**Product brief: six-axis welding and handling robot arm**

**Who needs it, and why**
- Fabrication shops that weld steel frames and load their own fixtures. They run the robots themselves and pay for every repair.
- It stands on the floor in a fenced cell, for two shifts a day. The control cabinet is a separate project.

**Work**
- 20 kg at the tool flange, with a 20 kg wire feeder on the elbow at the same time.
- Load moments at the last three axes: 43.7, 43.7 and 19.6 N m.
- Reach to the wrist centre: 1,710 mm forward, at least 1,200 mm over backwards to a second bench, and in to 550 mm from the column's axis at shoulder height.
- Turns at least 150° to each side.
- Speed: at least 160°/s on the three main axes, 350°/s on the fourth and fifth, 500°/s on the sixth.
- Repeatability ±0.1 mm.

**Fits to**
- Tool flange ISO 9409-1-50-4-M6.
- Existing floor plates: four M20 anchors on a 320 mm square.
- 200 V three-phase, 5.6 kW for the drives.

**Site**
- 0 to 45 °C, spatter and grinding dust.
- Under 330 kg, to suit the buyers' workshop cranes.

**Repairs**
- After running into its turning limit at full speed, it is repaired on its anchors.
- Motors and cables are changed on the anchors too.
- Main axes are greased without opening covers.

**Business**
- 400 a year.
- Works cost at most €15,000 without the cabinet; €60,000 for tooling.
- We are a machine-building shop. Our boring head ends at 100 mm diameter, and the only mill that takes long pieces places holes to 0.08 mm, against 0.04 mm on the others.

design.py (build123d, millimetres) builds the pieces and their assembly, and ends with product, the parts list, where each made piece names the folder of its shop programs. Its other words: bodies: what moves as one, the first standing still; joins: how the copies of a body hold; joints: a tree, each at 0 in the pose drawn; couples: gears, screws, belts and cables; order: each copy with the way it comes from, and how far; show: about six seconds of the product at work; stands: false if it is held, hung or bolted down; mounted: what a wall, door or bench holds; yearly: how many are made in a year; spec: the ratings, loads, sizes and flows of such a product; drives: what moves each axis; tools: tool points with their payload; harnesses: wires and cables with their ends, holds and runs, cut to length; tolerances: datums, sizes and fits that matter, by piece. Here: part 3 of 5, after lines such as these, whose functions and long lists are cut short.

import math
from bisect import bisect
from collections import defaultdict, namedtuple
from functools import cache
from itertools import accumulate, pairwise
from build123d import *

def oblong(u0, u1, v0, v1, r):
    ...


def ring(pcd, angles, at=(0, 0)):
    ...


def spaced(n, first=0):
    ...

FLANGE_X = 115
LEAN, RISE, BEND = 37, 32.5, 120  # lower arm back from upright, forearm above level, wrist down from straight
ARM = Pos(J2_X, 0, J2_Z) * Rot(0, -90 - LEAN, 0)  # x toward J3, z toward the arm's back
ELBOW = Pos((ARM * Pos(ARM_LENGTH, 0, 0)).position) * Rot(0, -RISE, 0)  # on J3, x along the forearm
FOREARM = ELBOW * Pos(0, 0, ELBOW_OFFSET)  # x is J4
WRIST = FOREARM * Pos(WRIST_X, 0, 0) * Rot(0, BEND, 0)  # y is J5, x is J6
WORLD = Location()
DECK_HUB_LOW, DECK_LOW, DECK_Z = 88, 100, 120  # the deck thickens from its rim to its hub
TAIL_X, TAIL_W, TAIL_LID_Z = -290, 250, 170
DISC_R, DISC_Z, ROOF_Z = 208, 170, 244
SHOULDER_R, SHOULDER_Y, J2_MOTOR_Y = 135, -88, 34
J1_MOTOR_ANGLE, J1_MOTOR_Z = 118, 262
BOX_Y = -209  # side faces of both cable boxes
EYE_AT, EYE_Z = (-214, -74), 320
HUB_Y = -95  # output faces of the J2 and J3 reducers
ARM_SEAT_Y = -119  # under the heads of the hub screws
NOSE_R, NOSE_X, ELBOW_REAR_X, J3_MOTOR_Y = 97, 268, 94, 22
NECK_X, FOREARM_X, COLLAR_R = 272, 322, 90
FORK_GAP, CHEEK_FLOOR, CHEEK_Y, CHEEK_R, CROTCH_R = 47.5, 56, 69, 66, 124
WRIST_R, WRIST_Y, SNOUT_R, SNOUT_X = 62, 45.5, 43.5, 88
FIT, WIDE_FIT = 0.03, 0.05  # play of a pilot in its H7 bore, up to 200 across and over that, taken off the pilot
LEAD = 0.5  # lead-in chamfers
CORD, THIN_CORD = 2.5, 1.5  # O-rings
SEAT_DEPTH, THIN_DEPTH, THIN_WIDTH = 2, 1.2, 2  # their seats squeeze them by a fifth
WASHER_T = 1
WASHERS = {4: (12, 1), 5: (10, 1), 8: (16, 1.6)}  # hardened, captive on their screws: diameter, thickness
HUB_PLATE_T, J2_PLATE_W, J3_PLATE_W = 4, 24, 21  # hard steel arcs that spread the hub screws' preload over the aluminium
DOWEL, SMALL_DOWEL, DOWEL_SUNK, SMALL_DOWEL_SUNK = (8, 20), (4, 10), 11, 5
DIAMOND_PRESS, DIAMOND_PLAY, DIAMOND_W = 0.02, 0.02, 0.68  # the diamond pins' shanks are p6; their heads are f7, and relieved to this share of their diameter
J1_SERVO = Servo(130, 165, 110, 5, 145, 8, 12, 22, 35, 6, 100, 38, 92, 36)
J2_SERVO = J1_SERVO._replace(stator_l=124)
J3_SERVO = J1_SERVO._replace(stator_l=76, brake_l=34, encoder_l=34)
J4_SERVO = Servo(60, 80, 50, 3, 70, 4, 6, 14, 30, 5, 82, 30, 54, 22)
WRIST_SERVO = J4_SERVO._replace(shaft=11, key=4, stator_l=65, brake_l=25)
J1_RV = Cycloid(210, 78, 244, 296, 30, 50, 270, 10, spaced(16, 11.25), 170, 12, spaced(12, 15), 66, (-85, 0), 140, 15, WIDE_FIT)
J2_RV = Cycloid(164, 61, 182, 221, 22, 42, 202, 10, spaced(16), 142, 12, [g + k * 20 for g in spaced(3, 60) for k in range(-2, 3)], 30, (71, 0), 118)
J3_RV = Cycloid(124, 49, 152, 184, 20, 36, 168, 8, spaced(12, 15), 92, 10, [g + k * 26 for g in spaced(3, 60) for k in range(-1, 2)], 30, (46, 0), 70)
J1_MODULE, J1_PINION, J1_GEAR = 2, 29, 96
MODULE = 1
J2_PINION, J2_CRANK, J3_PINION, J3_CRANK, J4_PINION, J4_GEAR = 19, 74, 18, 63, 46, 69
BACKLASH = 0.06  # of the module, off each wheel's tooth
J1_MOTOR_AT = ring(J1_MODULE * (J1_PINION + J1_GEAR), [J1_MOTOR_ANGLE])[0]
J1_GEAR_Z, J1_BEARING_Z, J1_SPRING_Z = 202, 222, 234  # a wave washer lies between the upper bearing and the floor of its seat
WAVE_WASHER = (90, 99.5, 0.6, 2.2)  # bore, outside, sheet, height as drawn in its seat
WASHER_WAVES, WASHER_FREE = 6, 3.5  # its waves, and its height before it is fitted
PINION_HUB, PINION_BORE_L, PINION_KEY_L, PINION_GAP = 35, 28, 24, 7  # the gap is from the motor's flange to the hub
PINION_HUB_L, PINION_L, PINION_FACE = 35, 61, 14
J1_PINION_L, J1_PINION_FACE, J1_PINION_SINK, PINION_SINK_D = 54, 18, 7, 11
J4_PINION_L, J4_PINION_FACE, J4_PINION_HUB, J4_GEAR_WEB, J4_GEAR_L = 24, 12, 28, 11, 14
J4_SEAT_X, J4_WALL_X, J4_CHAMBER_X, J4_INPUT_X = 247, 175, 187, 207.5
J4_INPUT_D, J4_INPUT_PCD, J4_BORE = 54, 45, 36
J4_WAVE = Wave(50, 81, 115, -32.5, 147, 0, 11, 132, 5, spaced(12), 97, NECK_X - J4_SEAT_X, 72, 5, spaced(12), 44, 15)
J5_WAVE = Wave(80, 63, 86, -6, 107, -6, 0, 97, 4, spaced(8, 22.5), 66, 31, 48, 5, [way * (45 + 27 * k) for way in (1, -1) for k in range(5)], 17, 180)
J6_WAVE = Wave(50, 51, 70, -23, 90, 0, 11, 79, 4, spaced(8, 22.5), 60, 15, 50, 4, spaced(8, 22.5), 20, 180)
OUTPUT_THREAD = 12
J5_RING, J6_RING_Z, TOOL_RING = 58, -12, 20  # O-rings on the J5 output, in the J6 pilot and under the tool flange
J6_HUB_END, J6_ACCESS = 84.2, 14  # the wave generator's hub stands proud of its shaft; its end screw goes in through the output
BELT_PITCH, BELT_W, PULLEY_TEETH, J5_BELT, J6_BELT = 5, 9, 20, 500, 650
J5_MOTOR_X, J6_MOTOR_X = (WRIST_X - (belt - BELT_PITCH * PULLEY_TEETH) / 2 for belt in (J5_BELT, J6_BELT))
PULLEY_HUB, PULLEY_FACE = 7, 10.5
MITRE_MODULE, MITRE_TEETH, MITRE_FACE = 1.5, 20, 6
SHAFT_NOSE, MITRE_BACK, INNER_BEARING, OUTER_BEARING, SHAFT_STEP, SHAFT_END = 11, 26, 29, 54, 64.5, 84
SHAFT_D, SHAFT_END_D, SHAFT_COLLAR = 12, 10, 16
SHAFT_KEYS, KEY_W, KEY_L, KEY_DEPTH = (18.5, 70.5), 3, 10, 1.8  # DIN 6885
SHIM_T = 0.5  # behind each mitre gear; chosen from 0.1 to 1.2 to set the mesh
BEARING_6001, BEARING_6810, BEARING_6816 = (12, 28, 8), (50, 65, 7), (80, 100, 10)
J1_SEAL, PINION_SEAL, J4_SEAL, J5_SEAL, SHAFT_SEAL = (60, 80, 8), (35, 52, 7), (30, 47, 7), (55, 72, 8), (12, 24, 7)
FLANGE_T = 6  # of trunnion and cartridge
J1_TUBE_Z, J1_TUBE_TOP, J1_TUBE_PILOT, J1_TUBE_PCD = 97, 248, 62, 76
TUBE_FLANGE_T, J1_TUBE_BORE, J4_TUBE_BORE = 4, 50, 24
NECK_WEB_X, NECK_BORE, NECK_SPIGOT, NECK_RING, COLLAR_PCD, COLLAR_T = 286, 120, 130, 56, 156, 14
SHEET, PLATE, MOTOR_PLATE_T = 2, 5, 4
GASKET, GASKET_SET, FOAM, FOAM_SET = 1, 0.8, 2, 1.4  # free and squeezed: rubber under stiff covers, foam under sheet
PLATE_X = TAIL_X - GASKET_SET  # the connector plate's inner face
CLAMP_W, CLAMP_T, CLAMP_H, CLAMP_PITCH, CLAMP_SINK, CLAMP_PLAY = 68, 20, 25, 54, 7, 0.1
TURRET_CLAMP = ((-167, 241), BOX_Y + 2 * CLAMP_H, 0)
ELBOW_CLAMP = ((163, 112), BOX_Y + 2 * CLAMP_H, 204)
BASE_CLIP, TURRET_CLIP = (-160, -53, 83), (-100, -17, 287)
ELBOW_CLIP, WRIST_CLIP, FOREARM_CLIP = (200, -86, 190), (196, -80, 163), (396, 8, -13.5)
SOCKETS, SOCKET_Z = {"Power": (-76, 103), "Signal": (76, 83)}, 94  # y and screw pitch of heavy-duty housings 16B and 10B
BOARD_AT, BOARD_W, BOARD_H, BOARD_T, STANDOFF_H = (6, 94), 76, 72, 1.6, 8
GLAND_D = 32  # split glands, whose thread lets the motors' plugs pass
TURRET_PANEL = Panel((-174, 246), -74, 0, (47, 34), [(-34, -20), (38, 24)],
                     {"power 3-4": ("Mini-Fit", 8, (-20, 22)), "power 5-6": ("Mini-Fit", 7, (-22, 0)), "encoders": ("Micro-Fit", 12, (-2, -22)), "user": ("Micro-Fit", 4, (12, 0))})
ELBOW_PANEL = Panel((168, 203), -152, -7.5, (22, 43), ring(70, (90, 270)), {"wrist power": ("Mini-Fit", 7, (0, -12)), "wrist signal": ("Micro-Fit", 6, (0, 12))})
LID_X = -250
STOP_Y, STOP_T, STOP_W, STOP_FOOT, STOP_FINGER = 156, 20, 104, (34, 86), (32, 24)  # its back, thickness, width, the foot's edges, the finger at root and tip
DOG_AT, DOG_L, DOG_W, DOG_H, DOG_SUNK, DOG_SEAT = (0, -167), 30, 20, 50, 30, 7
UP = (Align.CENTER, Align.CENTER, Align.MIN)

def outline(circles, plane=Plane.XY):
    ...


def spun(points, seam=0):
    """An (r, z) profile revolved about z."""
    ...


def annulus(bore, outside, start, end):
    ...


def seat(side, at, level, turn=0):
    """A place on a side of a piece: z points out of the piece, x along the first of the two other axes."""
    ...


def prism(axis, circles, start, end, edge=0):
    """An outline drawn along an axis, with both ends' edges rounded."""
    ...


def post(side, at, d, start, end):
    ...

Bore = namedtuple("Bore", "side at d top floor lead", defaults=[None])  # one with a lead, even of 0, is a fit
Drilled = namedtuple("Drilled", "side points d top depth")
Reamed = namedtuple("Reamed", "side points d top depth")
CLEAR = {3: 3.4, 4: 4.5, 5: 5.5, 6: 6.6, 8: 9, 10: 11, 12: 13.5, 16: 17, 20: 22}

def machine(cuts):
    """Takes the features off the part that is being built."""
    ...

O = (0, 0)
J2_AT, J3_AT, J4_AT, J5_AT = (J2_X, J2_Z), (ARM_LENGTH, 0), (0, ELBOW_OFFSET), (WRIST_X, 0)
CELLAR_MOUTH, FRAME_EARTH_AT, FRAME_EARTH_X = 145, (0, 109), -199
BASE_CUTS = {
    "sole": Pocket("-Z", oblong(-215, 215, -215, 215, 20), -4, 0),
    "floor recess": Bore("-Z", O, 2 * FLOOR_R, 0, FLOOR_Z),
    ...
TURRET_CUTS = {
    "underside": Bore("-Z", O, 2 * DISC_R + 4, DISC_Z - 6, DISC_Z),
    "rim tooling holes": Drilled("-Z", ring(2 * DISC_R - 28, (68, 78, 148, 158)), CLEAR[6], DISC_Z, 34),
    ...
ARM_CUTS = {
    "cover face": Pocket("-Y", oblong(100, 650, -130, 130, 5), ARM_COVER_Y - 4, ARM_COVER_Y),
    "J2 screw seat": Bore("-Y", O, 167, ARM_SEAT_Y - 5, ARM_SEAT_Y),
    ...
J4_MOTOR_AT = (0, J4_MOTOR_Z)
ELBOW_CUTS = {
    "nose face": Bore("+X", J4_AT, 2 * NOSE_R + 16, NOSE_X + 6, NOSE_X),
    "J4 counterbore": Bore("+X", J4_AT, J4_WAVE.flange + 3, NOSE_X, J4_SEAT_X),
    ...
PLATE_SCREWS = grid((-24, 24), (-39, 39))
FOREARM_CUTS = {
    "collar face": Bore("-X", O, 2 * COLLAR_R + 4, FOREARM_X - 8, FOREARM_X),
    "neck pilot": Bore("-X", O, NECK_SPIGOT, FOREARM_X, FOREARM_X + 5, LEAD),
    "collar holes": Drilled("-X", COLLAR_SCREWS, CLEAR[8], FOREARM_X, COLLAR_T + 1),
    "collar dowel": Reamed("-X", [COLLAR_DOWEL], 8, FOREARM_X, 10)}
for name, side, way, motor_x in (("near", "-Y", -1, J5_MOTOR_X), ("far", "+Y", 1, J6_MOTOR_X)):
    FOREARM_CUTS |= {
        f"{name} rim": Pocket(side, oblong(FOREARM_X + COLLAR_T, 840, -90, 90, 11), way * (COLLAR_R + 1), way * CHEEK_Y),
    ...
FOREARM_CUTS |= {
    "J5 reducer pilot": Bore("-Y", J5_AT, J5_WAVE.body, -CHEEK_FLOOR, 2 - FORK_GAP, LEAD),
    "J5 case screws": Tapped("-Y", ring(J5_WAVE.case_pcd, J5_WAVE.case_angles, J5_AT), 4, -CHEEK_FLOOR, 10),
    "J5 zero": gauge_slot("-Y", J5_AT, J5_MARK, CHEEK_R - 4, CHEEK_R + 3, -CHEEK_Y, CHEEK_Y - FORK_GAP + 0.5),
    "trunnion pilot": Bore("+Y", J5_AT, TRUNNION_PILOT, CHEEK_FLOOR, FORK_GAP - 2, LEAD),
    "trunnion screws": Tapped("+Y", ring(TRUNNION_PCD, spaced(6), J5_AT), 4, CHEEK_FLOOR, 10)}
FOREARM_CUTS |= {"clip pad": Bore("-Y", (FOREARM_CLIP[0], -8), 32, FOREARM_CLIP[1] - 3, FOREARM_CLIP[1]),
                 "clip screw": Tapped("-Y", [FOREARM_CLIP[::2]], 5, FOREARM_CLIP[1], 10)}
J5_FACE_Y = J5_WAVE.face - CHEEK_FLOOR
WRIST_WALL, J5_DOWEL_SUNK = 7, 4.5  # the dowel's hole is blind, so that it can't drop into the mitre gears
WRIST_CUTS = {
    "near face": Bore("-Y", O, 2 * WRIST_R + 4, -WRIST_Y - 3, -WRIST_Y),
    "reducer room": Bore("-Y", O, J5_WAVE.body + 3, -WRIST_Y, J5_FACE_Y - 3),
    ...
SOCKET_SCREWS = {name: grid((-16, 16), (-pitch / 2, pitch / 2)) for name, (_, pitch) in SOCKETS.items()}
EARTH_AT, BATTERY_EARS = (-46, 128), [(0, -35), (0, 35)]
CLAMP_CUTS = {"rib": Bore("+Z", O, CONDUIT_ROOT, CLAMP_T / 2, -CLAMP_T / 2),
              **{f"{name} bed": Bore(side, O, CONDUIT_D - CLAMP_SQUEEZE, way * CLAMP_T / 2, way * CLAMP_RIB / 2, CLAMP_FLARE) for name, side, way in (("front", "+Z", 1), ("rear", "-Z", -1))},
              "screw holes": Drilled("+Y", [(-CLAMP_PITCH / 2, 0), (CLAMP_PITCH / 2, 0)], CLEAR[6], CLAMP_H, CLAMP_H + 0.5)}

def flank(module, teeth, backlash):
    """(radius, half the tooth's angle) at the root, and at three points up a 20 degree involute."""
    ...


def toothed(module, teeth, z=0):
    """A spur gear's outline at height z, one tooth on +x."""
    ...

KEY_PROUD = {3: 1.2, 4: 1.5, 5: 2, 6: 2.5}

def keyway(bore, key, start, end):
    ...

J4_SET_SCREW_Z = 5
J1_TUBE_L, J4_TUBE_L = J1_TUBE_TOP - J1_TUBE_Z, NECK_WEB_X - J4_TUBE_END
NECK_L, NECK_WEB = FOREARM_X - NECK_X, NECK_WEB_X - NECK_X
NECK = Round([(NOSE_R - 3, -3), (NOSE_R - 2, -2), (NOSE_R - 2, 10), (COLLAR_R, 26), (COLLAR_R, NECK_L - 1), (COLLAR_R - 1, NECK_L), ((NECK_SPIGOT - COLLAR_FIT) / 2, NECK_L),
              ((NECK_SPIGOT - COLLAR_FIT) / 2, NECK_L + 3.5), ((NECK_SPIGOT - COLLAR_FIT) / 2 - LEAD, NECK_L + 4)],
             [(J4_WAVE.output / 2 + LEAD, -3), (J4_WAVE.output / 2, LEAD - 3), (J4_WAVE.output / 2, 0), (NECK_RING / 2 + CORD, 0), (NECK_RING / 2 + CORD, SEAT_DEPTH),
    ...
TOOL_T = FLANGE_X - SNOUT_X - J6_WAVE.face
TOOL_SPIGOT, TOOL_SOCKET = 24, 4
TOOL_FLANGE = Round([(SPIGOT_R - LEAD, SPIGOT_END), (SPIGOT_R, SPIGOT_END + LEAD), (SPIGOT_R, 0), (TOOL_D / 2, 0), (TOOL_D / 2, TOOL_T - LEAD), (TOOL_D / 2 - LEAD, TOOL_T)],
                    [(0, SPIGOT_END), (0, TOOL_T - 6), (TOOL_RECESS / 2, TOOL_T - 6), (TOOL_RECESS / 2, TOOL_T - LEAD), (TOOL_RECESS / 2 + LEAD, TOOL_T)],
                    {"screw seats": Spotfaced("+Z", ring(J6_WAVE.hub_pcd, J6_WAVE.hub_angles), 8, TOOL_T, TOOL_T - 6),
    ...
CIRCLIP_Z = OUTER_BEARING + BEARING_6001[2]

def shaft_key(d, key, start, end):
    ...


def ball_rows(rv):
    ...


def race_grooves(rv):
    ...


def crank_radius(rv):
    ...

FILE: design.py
def make_cycloid_carrier(rv):
    """The output carrier; the two lobed discs that it encloses are drawn as one with it"""
    r = (rv.carrier - rv.fit) / 2
    with BuildPart() as carrier:
        add(spun([(rv.bore / 2, 0), (r - LEAD, 0), (r, LEAD), (r, rv.length), (rv.bore / 2, rv.length)]))
        race_grooves(rv)
        machine({"screws": Drilled("-Z", ring(rv.hub_pcd, rv.hub_angles), rv.hub_bolt, 0, 20), "dowel": Reamed("-Z", [rv.dowel], 8.02, 0, 10)})
        if rv is J1_RV:
            add([post("+Z", O, BEARING_6816[1], rv.length - 10, rv.length), post("+Z", O, 93, rv.length - 11, rv.length)], mode=Mode.SUBTRACT)
            add([post("+Z", p, 12, 0, rv.length) for p in ring(120, spaced(3))], mode=Mode.SUBTRACT)  # the grease's ways along the cranks and through the discs
        else:
            add([post("+Z", p, 20.1, 23, rv.length) for p in ring(2 * crank_radius(rv), spaced(3))], mode=Mode.SUBTRACT)
            add([post("+Z", p, 27, 25.8, 36.2) for p in ring(2 * crank_radius(rv), spaced(3))], mode=Mode.SUBTRACT)
            add(post("+Z", O, rv.hub_pcd - 28, 0, 3), mode=Mode.SUBTRACT)
    return carrier.part


def make_cycloid_main_bearing(rv):
    """One row of the angular-contact pair, drawn as a ring"""
    with BuildPart() as row:
        Torus(rv.carrier / 2, rv.ball / 2)
    return row.part


def make_cycloid_crank(rv, teeth):
    with BuildPart() as crank:
        add([post("+Z", O, 20, 23.3, rv.length + 1.5), post("+Z", (1.2, 0), 24, 26, 31), post("+Z", (-1.2, 0), 24, 31, 36)])
        extrude(toothed(MODULE, teeth, rv.length + 1.5), amount=10, dir=(0, 0, 1))
    return crank.part


def make_j1_centre_gear():
    low, gear, top, r = J1_RV.length - 10, J1_GEAR_Z - DECK_Z, J1_BEARING_Z - DECK_Z, BEARING_6816[0] / 2
    with BuildPart() as wheel:
        add(spun([(0, low), (r - LEAD, low), (r, low + LEAD), (r, low + 10), (r + 3, low + 10), (r + 3, top), (r, top), (r, top + 10 - LEAD), (r - LEAD, top + 10), (0, top + 10)]))
        extrude(toothed(J1_MODULE, J1_GEAR, gear), amount=16, dir=(0, 0, 1))
        Hole(J1_RV.bore / 2)
    return wheel.part


# ================================================================ strain wave reducers: seat on z = 0, output up
def wave_levels(w):
    """The toothed band, the back of the output ring, and the middle of the crossed rollers."""
    return w.back + 6, w.back + 15, w.face - 14, w.face - 9


def roller_track(w, size):
    r, z = w.output / 2, wave_levels(w)[3]
    return spun([(r - size, z), (r, z - size), (r + size, z), (r, z + size)])


def grease_ways(w):
    """Through the back wall and the wave generator, into the cup."""
    add([post("+Z", p, 6, w.back, wave_levels(w)[1]) for p in ring(w.pitch_d - 15, spaced(4, 45))], mode=Mode.SUBTRACT)


def make_wave_housing(w):
    start, end, _, _ = wave_levels(w)
    body, race, teeth, top = (w.body - FIT) / 2, w.output / 2 + 0.1, w.pitch_d / 2 + 0.1, w.face - 4
    with BuildPart() as housing:
        add(spun([(0, w.back), (body - LEAD, w.back), (body, w.back + LEAD), (body, top - LEAD), (body - LEAD, top), (0, top)]))
        add(post("+Z", O, w.flange, w.flange_from, w.flange_to))
        add(spun([(0, w.back), (w.neck / 2 + 0.05, w.back), (w.neck / 2 + 0.05, start - 0.3), (teeth, start - 0.3), (teeth, end), (race, end), (race, top), (0, top)]), mode=Mode.SUBTRACT)
        add(roller_track(w, 2.6), mode=Mode.SUBTRACT)
        if w is J4_WAVE:
            grease_ways(w)
        if w is J6_WAVE:
            add(annulus(w.body - 2 * SEAT_DEPTH, w.body, J6_RING_Z - 1.7, J6_RING_Z + 1.7), mode=Mode.SUBTRACT)
        machine({"screws": Drilled("+Z", ring(w.case_pcd, w.case_angles), CLEAR[w.case_bolt], w.flange_to, w.flange_to - w.flange_from)})
    return housing.part


def make_wave_rollers(w):
    """The crossed rollers of the output bearing, drawn as a ring"""
    return roller_track(w, 2.55)


def make_wave_output(w):
    """The flexspline's thin cup on the output ring."""
    start, _, back, _ = wave_levels(w)
    r, cup = (w.output - FIT) / 2, w.pitch_d / 2
    bore, socket = (w.neck / 2 + 3) * (w is J4_WAVE), w.face - TOOL_SOCKET
    middle = [(TOOL_SPIGOT / 2, w.face), (TOOL_SPIGOT / 2, socket), (J6_ACCESS / 2, socket), (J6_ACCESS / 2, back)] if w is J6_WAVE else [(bore, w.face), (bore, back)]
    with BuildPart() as output:
        add(spun([(cup - 0.8, start), (cup, start), (cup, back), (r, back), (r, w.face - LEAD), (r - LEAD, w.face), *middle, (cup - 0.8, back)]))
        add(roller_track(w, 2.6), mode=Mode.SUBTRACT)
        machine({"screws": Drilled("+Z", ring(w.hub_pcd, w.hub_angles), w.hub_bolt, w.face, OUTPUT_THREAD), "dowel": Reamed("+Z", ring(w.hub_pcd, [w.dowel_angle]), SMALL_DOWEL[0] + 0.02, w.face, 6)})
        if w is J5_WAVE:
            add(annulus(J5_RING, J5_RING + 2 * THIN_WIDTH, w.face - THIN_DEPTH, w.face), mode=Mode.SUBTRACT)
    return output.part

def make_wave_generator(w):
    start, end, _, _ = wave_levels(w)
    with BuildPart() as plug:
        add(post("+Z", O, w.pitch_d - 1.8, start, end))
        if w is J4_WAVE:
            low = J4_INPUT_X - J4_SEAT_X
            add([post("+Z", O, w.neck, low, w.face + 1), post("+Z", O, J4_INPUT_D - FIT, low, w.back - 0.4)])
            machine({"screws": Drilled("-Z", ring(J4_INPUT_PCD, spaced(6)), 4, low, 6.3)})
            Hole(J4_BORE / 2)
            grease_ways(w)
        elif w is J5_WAVE:
            low, step = CHEEK_FLOOR - SHAFT_END, CHEEK_FLOOR - SHAFT_STEP
            add([post("+Z", O, w.neck, step, start), post("+Z", O, WRIST_SERVO.shaft - 0.02, low, step), shaft_key(WRIST_SERVO.shaft, WRIST_SERVO.key, low + 1, step - 1)])
        else:
            add(post("+Z", O, w.neck, SHAFT_STEP - SNOUT_X, J6_HUB_END - SNOUT_X))
            Hole(SHAFT_END_D / 2)
            keyway(SHAFT_END_D, KEY_W, SHAFT_STEP - SNOUT_X, J6_HUB_END - SNOUT_X)
    return plug.part


# ================================================================ belts, pulleys and mitre gears
PULLEY_R = BELT_PITCH * PULLEY_TEETH / math.tau
PULLEY_L, BELT_Y = PULLEY_HUB + PULLEY_FACE + 2, SHAFT_STEP + PULLEY_HUB + 1 + PULLEY_FACE / 2
MITRE_SCREW_Z = MITRE_BACK - 4.5


def make_pulley(bore, key):
    with BuildPart() as pulley:
        with BuildSketch(Plane.XY.offset(PULLEY_HUB + 1)):
            Circle(PULLEY_R - 0.57)
            with PolarLocations(PULLEY_R - 1.15, PULLEY_TEETH):
                Circle(1.6, mode=Mode.SUBTRACT)
        extrude(amount=PULLEY_FACE)
        add([post("+Z", O, 24, 0, PULLEY_HUB), post("+Z", O, 36, PULLEY_HUB, PULLEY_HUB + 1), post("+Z", O, 36, PULLEY_L - 1, PULLEY_L)])
        Hole(bore / 2)
        keyway(bore, key + 0.04, 0, PULLEY_L)
        add(post("+X", (0, PULLEY_HUB / 2), 4, 0, 13), mode=Mode.SUBTRACT)
    return pulley.part


def make_belt(length):
    """Round-tooth belt about z at the origin and at x = -centres."""
    centres = (length - BELT_PITCH * PULLEY_TEETH) / 2

    def on_loop(s, depth):
        half, along = divmod(s % length, length / 2)
        r, turn = PULLEY_R - 0.57 - depth, max(along - centres, 0) / PULLEY_R
        x, y = -min(along, centres) - r * math.sin(turn), r * math.cos(turn)
        return (-centres - x, -y) if half else (x, y)

    tooth = [(-1.4, 0), (-1.3, 1.2), (-0.55, 1.95), (0.55, 1.95), (1.3, 1.2), (1.4, 0)]
    with BuildPart() as belt:
        with BuildSketch():
            add(outline([(-centres, 0, PULLEY_R + 1.2), (0, 0, PULLEY_R + 1.2)]))
            add(Face(Wire.make_polygon([on_loop(k * BELT_PITCH + u, depth) for k in range(length // BELT_PITCH) for u, depth in tooth])), mode=Mode.SUBTRACT)
        extrude(amount=BELT_W / 2, both=True)
    return belt.part


def make_mitre_gear():
    """Apex at the origin, hub up."""
    r = MITRE_MODULE * MITRE_TEETH / 2
    cone = r * math.sqrt(2)
    toe = 1 - MITRE_FACE / cone

    def on_back_cone(radius, angle):
        rise = (radius - cone) / math.sqrt(2)
        return Vector((r + rise) * math.cos(angle * math.sqrt(2)), (r + rise) * math.sin(angle * math.sqrt(2)), r - rise)

    steps = flank(MITRE_MODULE, MITRE_TEETH * math.sqrt(2), BACKLASH)
    root = on_back_cone(steps[0][0], 0)
    steps[0] = (steps[0][0] - 0.4, steps[0][1])
    heel = [on_back_cone(radius, -a) for radius, a in steps] + [on_back_cone(radius, a) for radius, a in steps[::-1]]
    heel = [p * (2 * r / (p.X + p.Z)) for p in heel]
    tooth = Solid.make_loft([Wire.make_polygon([p * k for p in heel]) for k in (toe + 0.01, 0.99)], ruled=True)
    with BuildPart() as gear:
        add(spun([(SHAFT_END_D / 2, root.Z * toe), (root.X * toe, root.Z * toe), (root.X, root.Z), (11, root.Z + root.X - 11), (11, MITRE_BACK), (SHAFT_END_D / 2, MITRE_BACK)], 9))
        with PolarLocations(0, MITRE_TEETH):
            add(tooth)
        keyway(SHAFT_END_D, KEY_W, 0, MITRE_BACK)
        add(post("+X", (0, MITRE_SCREW_Z), 4, 0, 12), mode=Mode.SUBTRACT)
    return gear.part


# ================================================================ standard parts
CAP_HEAD = {3: (5.5, 2.5), 4: (7, 3), 5: (8.5, 4), 6: (10, 5), 8: (13, 6), 10: (16, 8), 12: (18, 10), 16: (24, 14)}  # ISO 4762: head, key


def hex_socket(across, top, depth):
    with Locations((0, 0, top - depth)):
        add(hexagon(across, depth), mode=Mode.SUBTRACT)


def hexagon(across, height):
    with BuildPart() as bar:
        with BuildSketch():
            RegularPolygon(across / 2, 6, major_radius=False)
        extrude(amount=height)
    return bar.part


def make_screw(d, length):
    head, key = CAP_HEAD[d]
    with BuildPart() as screw:
        add(spun([(0, -length), (0.4 * d, -length), (d / 2, 0.1 * d - length), (d / 2, 0), (head / 2, 0), (head / 2, 0.9 * d), (head / 2 - 0.1 * d, d), (0, d)]))
        hex_socket(key, d, 0.55 * d)
    return screw.part


def make_button_screw():
    with BuildPart() as screw:
        add(spun([(0, -10), (1.9, -10), (2.5, -9.4), (2.5, 0), (4.75, 0), (4.75, 0.4), (4.3, 1.1), (3.2, 2.1), (1.9, 2.75), (0, 2.75)]))
        hex_socket(3, 2.75, 1.6)
    return screw.part


def make_washer_screw(d, length):
    """A cap screw on its captive washer, which lies on z = 0."""
    outside, thickness = WASHERS[d]
    with BuildPart() as screw:
        with Locations((0, 0, thickness)):
            add(make_screw(d, length))
        Cylinder(outside / 2, thickness, align=UP)
    return screw.part


def make_set_screw(d):
    with BuildPart() as screw:
        add(spun([(0, -d), (d / 2 - 0.75, -d), (d / 2, 0.7 - d), (d / 2, 0), (0, 0)]))
        hex_socket(d / 2, 0, 0.375 * d)
    return screw.part


def make_diamond_pin(d, length, sunk):
    """Beside a pilot it sets the angle only: its free end bears on two lands, at +y and -y."""
    width = DIAMOND_W * d
    with BuildPart() as pin:
        add(make_dowel(d + DIAMOND_PRESS, length))
        with BuildSketch(Plane.XY.offset(sunk)):
            Circle(d)
            Polygon((-width / 2, 0), (0, -width), (width / 2, 0), (0, width), mode=Mode.SUBTRACT)
        extrude(amount=length, mode=Mode.SUBTRACT)
        add(annulus(d - DIAMOND_PLAY, 2 * d, sunk, length), mode=Mode.SUBTRACT)
    return pin.part


def make_dowel(d, length):
    return spun([(0, 0), (d / 2 - 0.4, 0), (d / 2, 0.15 * d), (d / 2, length - 0.15 * d), (d / 2 - 0.4, length), (0, length)])


def make_shim():
    return annulus(SHAFT_END_D, SHAFT_COLLAR, 0, SHIM_T)


def make_wave_washer():
    bore, outside, sheet, height = WAVE_WASHER
    rise = [(height - sheet) / 2 * (1 + math.cos(math.radians(WASHER_WAVES * a))) for a in spaced(48)]
    rims = [Edge.make_spline([(*p, z) for p, z in zip(ring(d, spaced(48)), rise)], periodic=True) for d in (bore, outside)]
    with BuildPart() as washer:
        extrude(Face.make_surface_from_curves(*rims), amount=sheet, dir=(0, 0, 1))
    return washer.part


def make_key(width, length):
    with BuildPart() as key:
        with BuildSketch():
            SlotOverall(length, width)
        extrude(amount=width)
    return key.part


def make_circlip():
    with BuildPart() as clip:
        with BuildSketch():
            Circle(7.8)
            with Locations((6.8, 2.6), (6.8, -2.6)):
                Circle(1.9)
                Circle(0.85, mode=Mode.SUBTRACT)
            Circle(5.75, mode=Mode.SUBTRACT)
            with Locations((7, 0)):
                Rectangle(6, 1.2, mode=Mode.SUBTRACT)
        extrude(amount=1)
    return clip.part


def make_outer_ring(size):
    bore, outside, width = size
    middle, ball = (bore + outside) / 4, (outside - bore) / 8
    with BuildPart() as race:
        add(spun([(middle + 0.7 * ball, 0), (outside / 2 - 0.3, 0), (outside / 2, 0.3), (outside / 2, width - 0.3), (outside / 2 - 0.3, width), (middle + 0.7 * ball, width)]))
        with Locations((0, 0, width / 2)):
            Torus(middle, ball + 0.04, mode=Mode.SUBTRACT)
    return race.part


def make_inner_ring(size):
    """With its row of balls, drawn as a ring"""
    bore, outside, width = size
    middle, ball = (bore + outside) / 4, (outside - bore) / 8
    with BuildPart() as race:
        add(spun([(bore / 2, 0), (middle - 0.7 * ball, 0), (middle - 0.7 * ball, width), (bore / 2, width)]))
        with Locations((0, 0, width / 2)):
            Torus(middle, ball)
    return race.part


def make_sealed_outer_ring():
    """Of a 6001-2RS, with its balls and seals."""
    _, outside, width = BEARING_6001
    return spun([(8.85, 0), (outside / 2 - 0.3, 0), (outside / 2, 0.3), (outside / 2, width - 0.3), (outside / 2 - 0.3, width), (8.85, width)])


def make_sealed_inner_ring():
    bore, _, width = BEARING_6001
    return spun([(bore / 2, 0), (8.55, 0), (8.55, width), (bore / 2, width)])


def make_shaft_seal(size):
    bore, outside, w = size
    r, h = bore / 2, (outside - bore) / 2
    case = [(0.93, 0), (1, 0.1), (1, 0.9), (0.93, 1), (0.76, 1), (0.72, 0.95), (0.72, 0.28)]
    lip = [(0.3, 0.28), (0.25, 0.42), (0.3, 0.56), (0.36, 0.8), (0.3, 0.95), (0.23, 0.95), (0, 0.72), (0.2, 0.28), (0.22, 0)]
    return spun([(r + a * h, b * w) for a, b in case] + [(r + a * w, b * w) for a, b in lip])


def make_o_ring(bore, cord):
    with BuildPart() as seal:
        Torus((bore + cord) / 2, cord / 2)
    return seal.part


def make_sealing_ring():
    return spun([(3.1, 0), (5, 0), (5, WASHER_T), (3.1, WASHER_T)])


def make_tooth_washer():
    with BuildPart() as washer:
        with BuildSketch():
            Circle(5)
            Circle(2.65, mode=Mode.SUBTRACT)
            with PolarLocations(5, 12):
                Rectangle(2.4, 0.5, mode=Mode.SUBTRACT)
        extrude(amount=WASHER_T)
    return washer.part


def make_grease_nipple(d, across):
    with BuildPart() as nipple:
        add(spun([(1.25, -5.5), (d / 2 - 0.6, -5.5), (d / 2, -4.9), (d / 2, 1), (3, 3), (2.45, 4.4), (2.45, 5.8), (3.25, 6.8), (3.25, 7.9), (1.6, 10.5), (1, 10.5), (1, 10), (0, 10), (0, 3), (1.25, 3)]))
        with BuildSketch():
            RegularPolygon(across / 2, 6, major_radius=False, rotation=30)
            Circle(1.25, mode=Mode.SUBTRACT)
        extrude(amount=3)
        with Locations((0, 0, 9.6)):
            Sphere(0.9)
    return nipple.part


def make_buffer(d, height, stud, length):
    with BuildPart() as buffer:
        add(spun([(0, -length), (stud / 2, -length), (stud / 2, 0), (d / 2, 0), (d / 2, height, 4), (6, height), (6, height - 8), (0, height - 8)]))
        hex_socket(6, height - 8, 5)
    return buffer.part


def make_eye_bolt():
    with BuildPart() as bolt:
        add(spun([(0, -20.5), (6, -20.5), (6, 0), (15, 0), (15, 5), (10, 10), (0, 10)]))
        with Locations((0, 0, 27.5)):
            Torus(21, 6, rotation=(90, 0, 0))
    return bolt.part


CLIP_W, CLIP_T, CLIP_LINER, CLIP_BEND, CLIP_LEGS = 12, 0.8, 1.5, 1.5, 1.8
CLIP_SIZES = {12: (13.5, 5.9, 289), 18: (15, 7.5, 297), 25: (17, 9, 303)}  # from bundle to screw; the liner's straight and its arc


def clip_height(d):
    return d / 2 + CLIP_LINER + CLIP_T


def make_p_clip_band(d):
    """The bundle runs along y, the screw is at +x."""
    screw, middle, leg = CLIP_SIZES[d][0], clip_height(d), CLIP_LEGS - CLIP_T / 2
    r, bend, end = middle - CLIP_T / 2, CLIP_BEND + CLIP_T / 2, screw + CLIP_W / 2
    fall = math.asin((middle - leg - bend) / (r + bend))
    knee = (r + bend) * math.cos(fall)
    with BuildPart() as band:
        with BuildLine(Plane.XZ) as path:
            Line((end, CLIP_T / 2), (0, CLIP_T / 2))
            CenterArc((0, middle), r, -90, -270 - math.degrees(fall))
            CenterArc((knee, leg + bend), bend, 180 - math.degrees(fall), 90 + math.degrees(fall))
            Line((knee, leg), (end, leg))
        with BuildSketch(Plane((end, 0, CLIP_T / 2), x_dir=(0, 1, 0), z_dir=(-1, 0, 0))):
            Rectangle(CLIP_W, CLIP_T)
        sweep(path=path.line)
        with Locations((screw, 0)):
            Cylinder(2.65, 10, mode=Mode.SUBTRACT)
        fillet(band.edges().filter_by(Axis.Z).group_by(Axis.X)[-1], 0.4 * CLIP_W)
    return band.part


def make_p_clip_liner(d):
    _, straight, arc = CLIP_SIZES[d]
    with BuildPart() as liner:
        with BuildSketch(Plane.YZ) as channel:
            with Locations((0, CLIP_LINER / 2)):
                Rectangle(CLIP_W + 2.4, 2 * CLIP_T + CLIP_LINER)
            with Locations((0, CLIP_T / 2)):
                Rectangle(CLIP_W + 0.1, CLIP_T + 0.1, mode=Mode.SUBTRACT)
            with Locations((0, -0.5)):
                Rectangle(CLIP_W - 4, 1.2, mode=Mode.SUBTRACT)
        extrude(amount=straight)
        revolve(channel.sketch, Axis((0, 0, clip_height(d)), (0, 1, 0)), arc)
        split(bisect_by=Plane.XY)
    return liner.part


def make_gland(leads):
    """Its slit insert has a hole for each lead."""
    with BuildPart() as gland:
        add(spun([(0, -10), (GLAND_D / 2, -10), (GLAND_D / 2, 8), (GLAND_D / 2 + 1.5, 8), (GLAND_D / 2 + 1.5, 22, 4), (0, 22)]))
        with Locations((0, 0, 0), (0, 0, 10)):
            add(hexagon(GLAND_D + 4, 5))
        for x, y, d in leads.values():
            with Locations((x, y)):
                Hole(d / 2)
    return gland.part


def make_user_socket(thread):
    """Round panel socket under its screw cap."""
    r = 0.85 * thread - 1
    with BuildPart() as socket:
        add(spun([(0, -12), (thread / 2, -12), (thread / 2, 0), (r, 0), (r, 3), (r - 3, 3), (r - 3, 6), (r, 6), (r, thread, 2), (0, thread)], 10))
        with PolarLocations(r + 0.6, 18):
            add(post("+Z", O, 2.4, 5, thread + 1), mode=Mode.SUBTRACT)
    return socket.part


def make_base_socket(name, contacts):
    """Heavy-duty bulkhead housing with its crimp insert and two locking pins."""
    half = SOCKETS[name][1] / 2
    with BuildPart() as socket:
        add([prism("Z", oblong(-21.5, 21.5, -half - 5, half + 5, 4), 0, 4), prism("Z", oblong(-21, 21, 5 - half, half - 5, 5), 4, 29),
             prism("Z", oblong(-17, 17, 9.5 - half, half - 9.5, 6), -14, 0)])
        add([post("+X", (y, 18), 7, -25, 25) for y in (-20, 20)])
        add(prism("Z", oblong(-17, 17, 9.5 - half, half - 9.5, 3), 20, 29), mode=Mode.SUBTRACT)
        machine({"screws": Drilled("+Z", SOCKET_SCREWS[name], CLEAR[4], 4, 4), "contacts": Drilled("+Z", contacts, 2, 20, 8)})
    return socket.part


def make_battery():
    """Two lithium cells in a case with two threaded ears; it hangs below z = 0."""
    with BuildPart() as pack:
        add(prism("Z", oblong(-17, 17, -28, 28, 6), -19, 0, 2))
        add(prism("Z", oblong(-6, 6, -41, 41, 5), -10, 0))
        machine({"ears": Drilled("+Z", BATTERY_EARS, 5, 0, 10)})
    return pack.part


def make_standoff():
    with BuildPart() as standoff:
        add([hexagon(5.5, STANDOFF_H), post("+Z", O, 3, -PLATE, 0)])
        add(post("+Z", O, 3, STANDOFF_H - 6, STANDOFF_H), mode=Mode.SUBTRACT)
    return standoff.part


# ================================================================ where each copy sits, on which body, and in which order it goes in
# Lip seals, m6 dowels and the centre gear's bearing seats are drawn at their nominal size; their press is in the parts as sold
PLACES, BODIES, JOINS, HOLDS = defaultdict(list), defaultdict(list), [], {}
ABOVE, BELOW = (0, 0, 1), (0, 0, -1)


def point(place, x=0, y=0, z=0):
    return [round(v, 4) for v in (place * Pos(x, y, z)).position]


def way_of(place, *way):
    return [round(v, 6) for v in ((place * Pos(*way)).position - place.position).normalized()]


def copy(piece, body, place):
    PLACES[piece].append(place)
    BODIES[body].append(f"{piece}-{len(PLACES[piece])}")
    return BODIES[body][-1]


def step(names, place, way, travel):
    return {"put": names, "from": way_of(place, *way), "travel": travel}


def put(piece, body, *places, way=ABOVE, travel=80, pressed=None):
    names = [copy(piece, body, place) for place in places]
    JOINS.extend([name, pressed, "press"] for name in names if pressed)
    return step(names, places[0], way, travel)


def together(*parts):
    """The parts of one bought unit."""
    return {"put": [copy(*part) for part in parts]}


def group(name, steps, place, way, travel):
    return [{"group": name, "steps": steps}, step([f"@{name}"], place, way, travel)]


def seats(frame, cut, rise=0):
    return [frame * seat(cut.side, p, cut.top) * Pos(0, 0, rise) for p in cut.points]


def screws(size, body, places, deep=15):
    return put(f"Screw {size}", body, *places, travel=int(size.partition("x")[2]) + deep)


def washer_screws(size, body, places, deep=15):
    return put(f"Washer screw {size}", body, *places, travel=int(size.partition("x")[2]) + deep)


def on(place, points, z, flip=False):
    return [place * Pos(*p, z) * Rot(180 * flip, 0, 0) for p in points]


def bearing(name, place, outer, inner, way, housing=None, shaft=None):
    rings = together((f"{name} outer ring", outer, place), (f"{name} inner ring", inner, place))["put"]
    JOINS.extend([race, mate, "press"] for race, mate in zip(rings, (housing, shaft)) if mate)
    return step(rings, place, way, 70)


def servo(name, body, rotor, place):
    return together((f"{name} stator", body, place), (f"{name} rotor", rotor, place), (f"{name} brake", body, place), (f"{name} encoder", body, place))


def servo_screws(size, m, body, place, deep=15):
    return screws(size, body, on(place, ring(m.pcd, spaced(4, 45)), -m.flange_t, True), deep)


def main_bearings(axis, rv, body, place):
    return [(f"{axis} main bearing", body, place * Pos(0, 0, z)) for _, z in ball_rows(rv)]


def case_ring(rv, body, place):
    return put(f"O-ring {rv.body - 2 * SEAT_DEPTH}x{CORD}", body, place * Pos(0, 0, rv.flange_to + 8), travel=40)


def face_ring(body, frame, cut):
    """The O-ring that lies in a seat."""
    bore, cord = (cut.d - 2 * CORD, CORD) if abs(cut.top - cut.floor) > THIN_CORD else (cut.d - 2 * THIN_WIDTH, THIN_CORD)
    return put(f"O-ring {bore:g}x{cord}", body, frame * seat(cut.side, cut.at, (cut.top + cut.floor) / 2), travel=20)


def washered(screw, washer, body, place):
    return [put(washer, body, place, travel=20), screws(screw, body, on(place, [O], WASHER_T))]


def drain_plug(body, place):
    return washered("M6x8", "Sealing ring", body, place)


def wave_unit(axis, place, fixed, output, driven, turn=0, output_turn=0):
    return together((f"{axis} reducer housing", fixed, place), (f"{axis} crossed rollers", fixed, place), (f"{axis} flexspline", output, place * Rot(0, 0, output_turn)),
                    (f"{axis} wave generator", driven, place * Rot(0, 0, turn)))


def meshing(place, teeth, mate, mate_teeth):
    """A spur gear's place, turned so that its teeth fall into its mate's gaps."""
    seen = place.inverse() * mate
    x, y, _ = way_of(seen, 1, 0, 0)
    line, tooth = math.degrees(math.atan2(-seen.position.Y, -seen.position.X)), math.degrees(math.atan2(y, x))
    return place * Rot(0, 0, line + 180 + (180 + (line - tooth) * mate_teeth) / teeth)


def main_motor(axis, m, body, place, screw, length):
    """Motor and pinion, screwed together on the bench."""
    hub, rotor = place * Pos(0, 0, PINION_GAP), f"{axis} rotor"
    bench = [servo(f"{axis} motor", body, rotor, place), put(f"{axis} pinion", rotor, hub), *washered(screw, "Sealing ring", rotor, hub * Pos(0, 0, length))]
    return [*group(f"{axis} motor", bench, place, BELOW, 130), servo_screws("M8x25", m, body, place)]


def crank_places(rv, carrier):
    return on(carrier, ring(2 * crank_radius(rv), spaced(3)), 0)


def cycloid_joint(axis, rv, m, body, casting, case, carrier, motor, teeth, screw):
    """A coaxial drive: reducer from one side of the casting, seal and motor from the other."""
    cranks = [(f"{axis} crank", f"{axis} crank {k + 1}", meshing(p, teeth[1], motor, teeth[0])) for k, p in enumerate(crank_places(rv, carrier))]
    bench = [together((f"{axis} reducer case", body, case), (f"{axis} reducer carrier", "lower arm", carrier), *main_bearings(axis, rv, body, case), *cranks), case_ring(rv, body, case)]
    return [*group(f"{axis} reducer", bench, case, BELOW, 110), screws(screw, body, on(case, ring(rv.case_pcd, rv.case_angles), rv.flange_from, True)),
            put("Pinion seal", body, motor * Pos(0, 0, m.pilot_h + 11 - PINION_SEAL[2]), way=BELOW, pressed=casting), *main_motor(axis, m, body, motor, "M6x45", PINION_L)]


def pulley(body, place, piece="Pulley", bore=WRIST_SERVO.shaft, key=WRIST_SERVO.key):
    return [put(piece, body, place), put("Set screw", body, place * seat("+X", (0, PULLEY_HUB / 2), bore / 2 + KEY_PROUD[key] + 4), travel=15)]


def wrist_shaft(housing, fixed, turning, bore, turn=0):
    """A shaft with its mitre gear, in two bearings with a lip seal between them. Each bearing is pressed on by its inner ring."""
    place = bore * Rot(0, 0, turn)
    keys = [place * seat("+X", (0, z), SHAFT_END_D / 2 - KEY_DEPTH, 90) for z in SHAFT_KEYS]
    bench = [put("Wrist shaft", turning, place)]
    shaft = bench[0]["put"][0]
    bench.append(bearing("Bearing 6001", place * Pos(0, 0, INNER_BEARING), fixed, turning, ABOVE, shaft=shaft))
    return [put(housing, fixed, bore), put("Wrist shaft seal", fixed, *on(bore, [O], OUTER_BEARING - 4, True), pressed=f"{housing}-1"), *group(f"{turning} with bearing", bench, place, BELOW, 80),
            bearing("Bearing 6001", place * Pos(0, 0, OUTER_BEARING), fixed, turning, ABOVE, shaft=shaft), put("Circlip", turning, place * Pos(0, 0, CIRCLIP_Z), travel=30),
            put("Mitre shim", turning, place * Pos(0, 0, MITRE_BACK), way=BELOW, travel=30), put("Key 3x3x10", turning, *keys, travel=25), put("Mitre gear", turning, place, way=BELOW),
            put("Set screw", turning, place * seat("+X", (0, MITRE_SCREW_Z), SHAFT_END_D / 2 + KEY_PROUD[KEY_W] + 4), travel=15)]


def cable_tube(axis, body, place, length, travel):
    tube = f"{axis} cable tube"
    bushes = [put(f"{axis} tube bush", body, mouth, travel=30, pressed=f"{tube}-1") for mouth in on(place, [O], length) + on(place, [O], -TUBE_FLANGE_T, True)]
    JOINS.extend([*fitted["put"], f"{tube}-1", "snap"] for fitted in bushes)
    return group(tube, [put(tube, body, place), *bushes], place, BELOW, travel)


def hub_screws(axis, rv, carrier, screw):
    level = ARM_SEAT_Y - HUB_Y - HUB_PLATE_T
    return [put(f"{axis} hub plate", "lower arm", *(carrier * Rot(0, 0, angle) * Pos(0, 0, level) for angle in spaced(3)), way=BELOW),
            screws(screw, "lower arm", on(carrier, ring(rv.hub_pcd, rv.hub_angles), level, True))]


def wrist_motor(axis, place, plate):
    bench = [servo("Wrist motor", "forearm", f"{axis} rotor", place), put("Motor plate", "forearm", plate), servo_screws("M4x10", WRIST_SERVO, "forearm", place),
             *pulley(f"{axis} rotor", place * Pos(0, 0, SHAFT_STEP - CHEEK_FLOOR))]
    return [*group(f"{axis} motor", bench, place, ABOVE, 140), screws("M4x12", "forearm", on(plate, PLATE_SCREWS, MOTOR_PLATE_T))]


def clamp_place(frame, clamp):
    (x, z), y, angle = clamp
    return frame * seat("-Y", (x, z), y - CLAMP_H, angle) * Rot(0, 90, 0) * Rot(0, 0, 90)


def hold(by, place, at=(0, 0, 0), along=ABOVE, **more):
    return {"by": by, "at": point(place, *at), "along": way_of(place, *along), **more}


def p_clip(name):
    """Wrapped round the laid harness, and screwed down."""
    d, body, place = CLIPS[name]
    band, liner = together(*((f"P-clip {d} {part}", body, place * Pos(-CLIP_SIZES[d][0], 0)) for part in ("band", "liner")))["put"]
    screw = screws("M5x10", body, on(place, [O], CLIP_LEGS), 110)
    HOLDS[name] = hold(liner, place, (-CLIP_SIZES[d][0], 0, clip_height(d)), (0, 1, 0), after=screw["put"][0])
    return [step([band, liner], place, ABOVE, 120), screw]


def clamp_cap(name):
    """Closes a clamp over the laid conduit."""
    body, place = CLAMPS[name]
    cap = put("Conduit cap", body, place, way=(0, 1, 0))
    HOLDS[name] = hold(cap["put"][0].replace("cap", "seat"), place, after=cap["put"][0])
    return [cap, screws("M6x55", body, seats(place, CLAMP_CUTS["screw holes"], -CLAMP_SINK))]


def panel_steps(name, *moves):
    """The moves lead from the panel's place out through the window of its cable box."""
    (panel, place), body = PANELS[name], name.lower()
    return [{"put": [copy(f"{name} plug panel", body, place)], "path": [list(move) for move in moves]}, screws("M5x10", body, on(place, panel.screws, SHEET), panel.y - BOX_Y + 30)]


def gland(piece, body, place, leads):
    closing = put(piece, body, place, travel=30)
    HOLDS.update({f"{lead} gland": hold(f"{piece}-1", place, (x, y, 6), after=f"{piece}-1") for lead, (x, y, _) in leads.items()})
    return closing


def cover(piece, body, frame, holes, screw, rise=0):
    return [put(piece, body, frame * seat(holes.side, O, holes.top) * Pos(0, 0, rise)), put(screw, body, *seats(frame, holes, SHEET + rise), travel=30)]


def sealed_cover(piece, gasket, body, frame, holes, screw):
    return [put(gasket, body, frame * seat(holes.side, O, holes.top) * Pos(0, 0, (FOAM_SET - FOAM) / 2)), *cover(piece, body, frame, holes, screw, FOAM_SET)]


def cast_cover(piece, gasket, body, place, holes, lip, screw):
    return [put(gasket, body, place * Pos(0, 0, (GASKET_SET - GASKET) / 2)), put(piece, body, place * Pos(0, 0, GASKET_SET)), screws(screw, body, on(place, holes, lip + GASKET_SET))]


J1_PLACE, J1_MOTOR = Pos(0, 0, DECK_Z), seat("-Z", J1_MOTOR_AT, J1_MOTOR_Z, 180)
J2_CASE, J2_CARRIER, J2_MOTOR = seat("+Y", J2_AT, HUB_Y), ARM * seat("+Y", O, HUB_Y), seat("-Y", J2_AT, J2_MOTOR_Y, 90)
J3_CASE, J3_CARRIER, J3_MOTOR = ELBOW * seat("+Y", O, HUB_Y), ARM * seat("+Y", J3_AT, HUB_Y), ELBOW * seat("-Y", O, J3_MOTOR_Y)
J4_PLACE, J4_MOTOR, NECK_PLACE = FOREARM * seat("+X", O, J4_SEAT_X), ELBOW * seat("+X", J4_MOTOR_AT, J4_WALL_X, 90), FOREARM * seat("+X", O, NECK_X)
J4_PINION_PLACE = J4_MOTOR * Pos(0, 0, 8)
J4_GEAR_PLACE = meshing(FOREARM * seat("+X", O, J4_INPUT_X - J4_GEAR_WEB), J4_GEAR, J4_MOTOR, J4_PINION)
J5_PLACE, J5_MOTOR = FOREARM * seat("+Y", J5_AT, -CHEEK_FLOOR), FOREARM * seat("-Y", (J5_MOTOR_X, 0), -CHEEK_FLOOR, -90)
J6_PLACE, J6_MOTOR = WRIST * seat("+X", O, SNOUT_X), FOREARM * seat("+Y", (J6_MOTOR_X, 0), CHEEK_FLOOR)
CROSS_SHAFT = FOREARM * seat("+Y", J5_AT, 0)
MITRE_TURN = (BEND + 180 / MITRE_TEETH) % (360 / MITRE_TEETH)
DRIVE_SHAFT, TOOL_PLACE = WRIST * seat("+X", O, 0), WRIST * seat("+X", O, FLANGE_X - TOOL_T)
BOARD_PLACE, BATTERY_PLACE = seat("+X", BOARD_AT, PLATE_X + STANDOFF_H), Pos(LID_X, 0, TAIL_LID_Z + GASKET_SET)
PLATE_EARTH, FRAME_EARTH = seat("+X", EARTH_AT, PLATE_X), seat("-X", FRAME_EARTH_AT, FRAME_EARTH_X)
BASE_SOCKETS = {name: seat("-X", (y, SOCKET_Z), PLATE_X - PLATE) for name, (y, _) in SOCKETS.items()}
CLAMPS = {"turret clamp": ("turret", clamp_place(WORLD, TURRET_CLAMP)), "elbow clamp": ("elbow", clamp_place(ELBOW, ELBOW_CLAMP))}
CLIPS = {"base clip": (25, "base", seat("-Y", BASE_CLIP[::2], BASE_CLIP[1], 90)), "turret clip": (25, "turret", seat("+Z", TURRET_CLIP[:2], TURRET_CLIP[2], -90)),
         "elbow clip": (18, "elbow", ELBOW * seat("-Y", ELBOW_CLIP[::2], ELBOW_CLIP[1], -90)),
         "wrist clip": (12, "elbow", ELBOW * seat("-Y", WRIST_CLIP[::2], WRIST_CLIP[1], 90)), "forearm clip": (12, "forearm", FOREARM * seat("-Y", FOREARM_CLIP[::2], FOREARM_CLIP[1], -90))}
PANELS = {name: (panel, frame * seat("-Y", panel.at, panel.y, panel.angle)) for name, panel, frame in (("Turret", TURRET_PANEL, WORLD), ("Elbow", ELBOW_PANEL, ELBOW))}
DOG_PLACE = seat("-Z", DOG_AT, DISC_Z + DOG_SUNK, 90)
TURRET_GLAND_PLACE, ELBOW_GLAND_PLACE = seats(WORLD, TURRET_CUTS["gland thread"])[0], seats(ELBOW, ELBOW_CUTS["gland thread"])[0]
FOREARM_COVERS = [FOREARM * seat("-Y", O, -CHEEK_Y), FOREARM * seat("+Y", O, CHEEK_Y)]

ORDER = [
    # base and J1
    put("Base", "base", WORLD), put("Diamond pin", "base", *seats(WORLD, BASE_CUTS["carrier dowel"], -DOWEL_SUNK), pressed="Base-1"),
    face_ring("base", WORLD, BASE_CUTS["carrier O-ring seat"]),
    put("Lid gasket", "base", Pos(0, 0, TAIL_LID_Z - (GASKET - GASKET_SET) / 2)),
    *group("battery", [put("Battery lid", "base", Pos(0, 0, TAIL_LID_Z + GASKET_SET)), put("Battery", "base", BATTERY_PLACE, way=BELOW), put("Button screw", "base", *on(BATTERY_PLACE, BATTERY_EARS, SHEET))], WORLD, ABOVE, 40),
    put("Button screw", "base", *seats(WORLD, BASE_CUTS["lid screws"], SHEET + GASKET_SET), travel=11),
    *group("turret", [
        put("Turret", "turret", WORLD), put("J1 tube seal", "turret", seat("-Z", O, TURRET_CUTS["J1 seal seat"].floor), pressed="Turret-1"),
        put("Wave washer", "turret", Pos(0, 0, (J1_BEARING_Z + BEARING_6816[2] + J1_SPRING_Z - WAVE_WASHER[3]) / 2), way=BELOW),
        put("Stop dog", "turret", DOG_PLACE), screws("M6x55", "turret", on(DOG_PLACE, [O], DOG_H - DOG_SEAT)),
        put("Plug M8", "turret", *seats(WORLD, TURRET_CUTS["wall tooling holes"], -3), travel=20), put("Plug M12", "turret", *seats(WORLD, TURRET_CUTS["sling thread"])),
        *group("J1 reducer", [
            together(("J1 reducer case", "turret", J1_PLACE), ("J1 reducer carrier", "base", J1_PLACE), *main_bearings("J1", J1_RV, "turret", J1_PLACE)), case_ring(J1_RV, "turret", J1_PLACE),
            *group("J1 centre gear", [
                put("J1 centre gear", "J1 input", meshing(J1_PLACE, J1_GEAR, J1_MOTOR, J1_PINION)),
                bearing("Bearing 6816", J1_PLACE * Pos(0, 0, J1_RV.length - 10), "base", "J1 input", BELOW, shaft="J1 centre gear-1"),
                bearing("Bearing 6816", Pos(0, 0, J1_BEARING_Z), "turret", "J1 input", ABOVE, shaft="J1 centre gear-1")], WORLD, ABOVE, 60)], WORLD, BELOW, 90),
        screws("M10x35", "turret", seats(WORLD, TURRET_CUTS["J1 case screws"], J1_RV.flange_to - J1_RV.flange_from))], WORLD, ABOVE, 90),
    screws("M12x40", "base", seats(WORLD, BASE_CUTS["carrier holes"])),
    put("Stop plate", "base", seat("-Y", O, STOP_Y + STOP_T), way=BELOW), screws("M16x45", "base", seats(WORLD, BASE_CUTS["stop screws"], STOP_T)),
    put("J1 grease nipple", "base", *seats(WORLD, BASE_CUTS["J1 nipple"])),
    face_ring("base", WORLD, BASE_CUTS["tube O-ring seat"]),
    *cable_tube("J1", "base", Pos(0, 0, J1_TUBE_Z), J1_TUBE_L, 260), screws("M5x12", "base", seats(WORLD, BASE_CUTS["tube screws"], TUBE_FLANGE_T)),
    face_ring("turret", WORLD, TURRET_CUTS["J1 motor O-ring seat"]), *main_motor("J1", J1_SERVO, "turret", J1_MOTOR, "M6x30", J1_PINION_L - J1_PINION_SINK),
    # shoulder and lower arm
    *cycloid_joint("J2", J2_RV, J2_SERVO, "turret", "Turret-1", J2_CASE, J2_CARRIER, J2_MOTOR, (J2_PINION, J2_CRANK), "M10x35"),
    *panel_steps("Turret", (0, -55, 0), (69, 0, 12), (0, -110, 0)), *(s for port in ("J1 plug", "J2 plug") for s in drain_plug("turret", *seats(WORLD, TURRET_CUTS[port]))),
    put("Arm buffer", "turret", *seats(WORLD, TURRET_CUTS["buffer screw"])), put("Eye bolt", "turret", seat("+Z", EYE_AT, EYE_Z, 45)),

    *group("lower arm", [put("Lower arm", "lower arm", ARM), put("Diamond pin", "lower arm", *seats(ARM, ARM_CUTS["carrier dowels"], -DOWEL_SUNK), pressed="Lower arm-1"),
                         put("Arm buffer", "lower arm", *seats(ARM, ARM_CUTS["buffer screw"])), put("Grease nipple", "lower arm", *seats(ARM, ARM_CUTS["nipples"])),
                         put("Arm buffer", "lower arm", *seats(ARM, ARM_CUTS["J2 back screw"])), put("Elbow buffer", "lower arm", *seats(ARM, ARM_CUTS["J3 back screw"])),
                         *(face_ring("lower arm", ARM, ARM_CUTS[f"{axis} O-ring seat"]) for axis in ("J2", "J3"))], ARM, (0, -1, 0), 60),
    *hub_screws("J2", J2_RV, J2_CARRIER, "M12x45"),
    # elbow with the J3 and J4 drives
    *group("elbow", [
        put("Elbow housing", "elbow", ELBOW),
        put("J4 tube seal", "elbow", FOREARM * seat("+X", O, J4_CHAMBER_X - 8), travel=110, pressed="Elbow housing-1"),
        *(face_ring("elbow", ELBOW, ELBOW_CUTS[f"J4 {unit} O-ring seat"]) for unit in ("reducer", "motor")),
        put("Grease nipple", "elbow", *seats(ELBOW, ELBOW_CUTS["J4 nipple"])), *panel_steps("Elbow", (0, -80, 0)),
        *group("J4 reducer", [wave_unit("J4", J4_PLACE, "elbow", "forearm", "J4 input", (J4_PLACE.inverse() * J4_GEAR_PLACE).orientation.Z), put("J4 gear", "J4 input", J4_GEAR_PLACE, way=BELOW),
                              screws("M4x16", "J4 input", on(J4_GEAR_PLACE, ring(J4_INPUT_PCD, spaced(6)), 0, True))], J4_PLACE, ABOVE, 100),
        screws("M5x20", "elbow", seats(ELBOW, ELBOW_CUTS["J4 case screws"], J4_WAVE.flange_to)),
        *group("J4 motor", [servo("J4 motor", "elbow", "J4 rotor", J4_MOTOR), put("J4 pinion", "J4 rotor", J4_PINION_PLACE),
                            put("Set screw", "J4 rotor", J4_PINION_PLACE * seat("+X", (0, J4_SET_SCREW_Z), J4_SERVO.shaft / 2 + KEY_PROUD[5] + 4), travel=15)], J4_MOTOR, BELOW, 130),
        servo_screws("M4x12", J4_SERVO, "elbow", J4_MOTOR, 150),
        *cycloid_joint("J3", J3_RV, J3_SERVO, "elbow", "Elbow housing-1", J3_CASE, J3_CARRIER, J3_MOTOR, (J3_PINION, J3_CRANK), "M8x30"),
        *drain_plug("elbow", *seats(ELBOW, ELBOW_CUTS["J3 plug"])),
        put("Feeder socket", "elbow", *seats(ELBOW, ELBOW_CUTS["feeder socket"])), put("Sensor socket", "elbow", *seats(ELBOW, ELBOW_CUTS["sensor socket"]))], ELBOW, (0, 1, 0), 150),
    *hub_screws("J3", J3_RV, J3_CARRIER, "M10x45"),
    # forearm
    *group("neck", [put("Forearm neck", "forearm", NECK_PLACE), face_ring("forearm", NECK_PLACE, Bore("-Z", O, NECK_RING + 2 * CORD, 0, SEAT_DEPTH)),
                    put("Small dowel", "forearm", *seats(NECK_PLACE, NECK.cuts["output dowel"], -SMALL_DOWEL_SUNK), pressed="Forearm neck-1"), *drain_plug("forearm", *seats(NECK_PLACE, NECK.cuts["J4 plug"])),
                    face_ring("forearm", NECK_PLACE, Bore("+Z", O, J4_SEAL[0] + 2 * THIN_WIDTH, NECK_WEB, NECK_WEB - THIN_DEPTH))], NECK_PLACE, ABOVE, 80),
    washer_screws("M5x25", "forearm", on(NECK_PLACE, NECK.cuts["output holes"].points, NECK_WEB)),
    *cable_tube("J4", "forearm", FOREARM * seat("-X", O, NECK_WEB_X), J4_TUBE_L, 170), screws("M4x10", "forearm", on(NECK_PLACE, NECK.cuts["tube screws"].points, NECK_WEB + TUBE_FLANGE_T)),
    put("Dowel", "forearm", *seats(NECK_PLACE, NECK.cuts["collar dowel"], -DOWEL_SUNK), pressed="Forearm neck-1"),
    put("Forearm", "forearm", FOREARM, way=(1, 0, 0)), washer_screws("M8x30", "forearm", seats(NECK_PLACE, NECK.cuts["collar screws"], COLLAR_T)),
    # wrist
    *group("wrist body", [put("Wrist body", "wrist", WRIST), put("Small dowel", "wrist", *seats(WRIST, WRIST_CUTS["J5 dowel"], -J5_DOWEL_SUNK), pressed="Wrist body-1"),
                          put("Grease nipple", "wrist", *seats(WRIST, WRIST_CUTS["nipple"])), *drain_plug("wrist", *seats(WRIST, WRIST_CUTS["plug"]))], FOREARM, (1, 0, 0), 160),
    *group("J5 reducer", [wave_unit("J5", J5_PLACE, "forearm", "wrist", "J5 input", output_turn=BEND), *pulley("J5 input", FOREARM * seat("-Y", J5_AT, -SHAFT_STEP)),
                          face_ring("wrist", J5_PLACE, Bore("+Z", O, J5_RING + 2 * THIN_WIDTH, J5_WAVE.face, J5_WAVE.face - THIN_DEPTH))], J5_PLACE, BELOW, 70),
    screws("M4x12", "forearm", seats(FOREARM, FOREARM_CUTS["J5 case screws"], -J5_WAVE.flange_from)),
    washer_screws("M5x16", "wrist", on(WRIST * seat("+Y", O, J5_FACE_Y), ring(J5_WAVE.hub_pcd, J5_WAVE.hub_angles), WRIST_WALL), 100),
    bearing("Bearing 6810", CROSS_SHAFT * Pos(0, 0, INNER_BEARING), "wrist", "forearm", ABOVE, "Wrist body-1"),
    put("J5 seal", "wrist", WRIST * seat("-Y", O, INNER_BEARING + 8 + J5_SEAL[2]), way=BELOW, pressed="Wrist body-1"),
    *group("J6 cartridge", wrist_shaft("J6 cartridge", "wrist", "J6 input", DRIVE_SHAFT, MITRE_TURN), DRIVE_SHAFT, ABOVE, 100),
    screws("M4x12", "wrist", seats(WRIST, WRIST_CUTS["cartridge screws"], FLANGE_T), 50),
    *group("J6 reducer", [wave_unit("J6", J6_PLACE, "wrist", "flange", "J6 input", MITRE_TURN), put(f"O-ring {J6_WAVE.body - 2 * SEAT_DEPTH}x{CORD}", "wrist", J6_PLACE * Pos(0, 0, J6_RING_Z), way=BELOW, travel=30)],
           J6_PLACE, ABOVE, 50),
    screws("M4x20", "wrist", seats(WRIST, WRIST_CUTS["J6 case screws"], J6_WAVE.flange_to)), washer_screws("M4x10", "J6 input", on(DRIVE_SHAFT, [O], J6_HUB_END), 25),
    put(f"O-ring {TOOL_RING}x{THIN_CORD}", "flange", TOOL_PLACE * Pos(0, 0, THIN_DEPTH / 2 - TOOL_SOCKET), travel=20),
    *group("tool flange", [put("Tool flange", "flange", TOOL_PLACE), put("Small diamond pin", "flange", *on(TOOL_PLACE, TOOL_FLANGE.cuts["output dowel"].points, SMALL_DOWEL_SUNK, flip=True), pressed="Tool flange-1")], TOOL_PLACE, ABOVE, 40),
    screws("M4x12", "flange", on(TOOL_PLACE, TOOL_FLANGE.cuts["screw seats"].points, TOOL_FLANGE.cuts["screw seats"].floor)),
    *group("trunnion", [*wrist_shaft("Wrist trunnion", "forearm", "J6 cross shaft", CROSS_SHAFT), *pulley("J6 cross shaft", CROSS_SHAFT * Pos(0, 0, SHAFT_STEP), "Cross shaft pulley", SHAFT_END_D, KEY_W)],
           CROSS_SHAFT, ABOVE, 80),
    screws("M4x12", "forearm", seats(FOREARM, FOREARM_CUTS["trunnion screws"], FLANGE_T)),
    *wrist_motor("J5", J5_MOTOR, J5_MOTOR * Rot(0, 0, 90)), *wrist_motor("J6", J6_MOTOR, J6_MOTOR),
    # The endless belts are slipped over the pulleys with the motor plates unscrewed, and then tensioned in the slots
    *({"put": [copy(f"{axis} belt", "forearm", FOREARM * seat("-Y", J5_AT, y))], "in_place": "wound"} for axis, y in (("J5", -BELT_Y), ("J6", BELT_Y))),
    # The base's harness is made up on the connector plate, and goes in and out with it from behind, drawn up through the J1 tube.
    put("Plate gasket", "base", seat("+X", O, TAIL_X - (GASKET + GASKET_SET) / 2), way=BELOW),
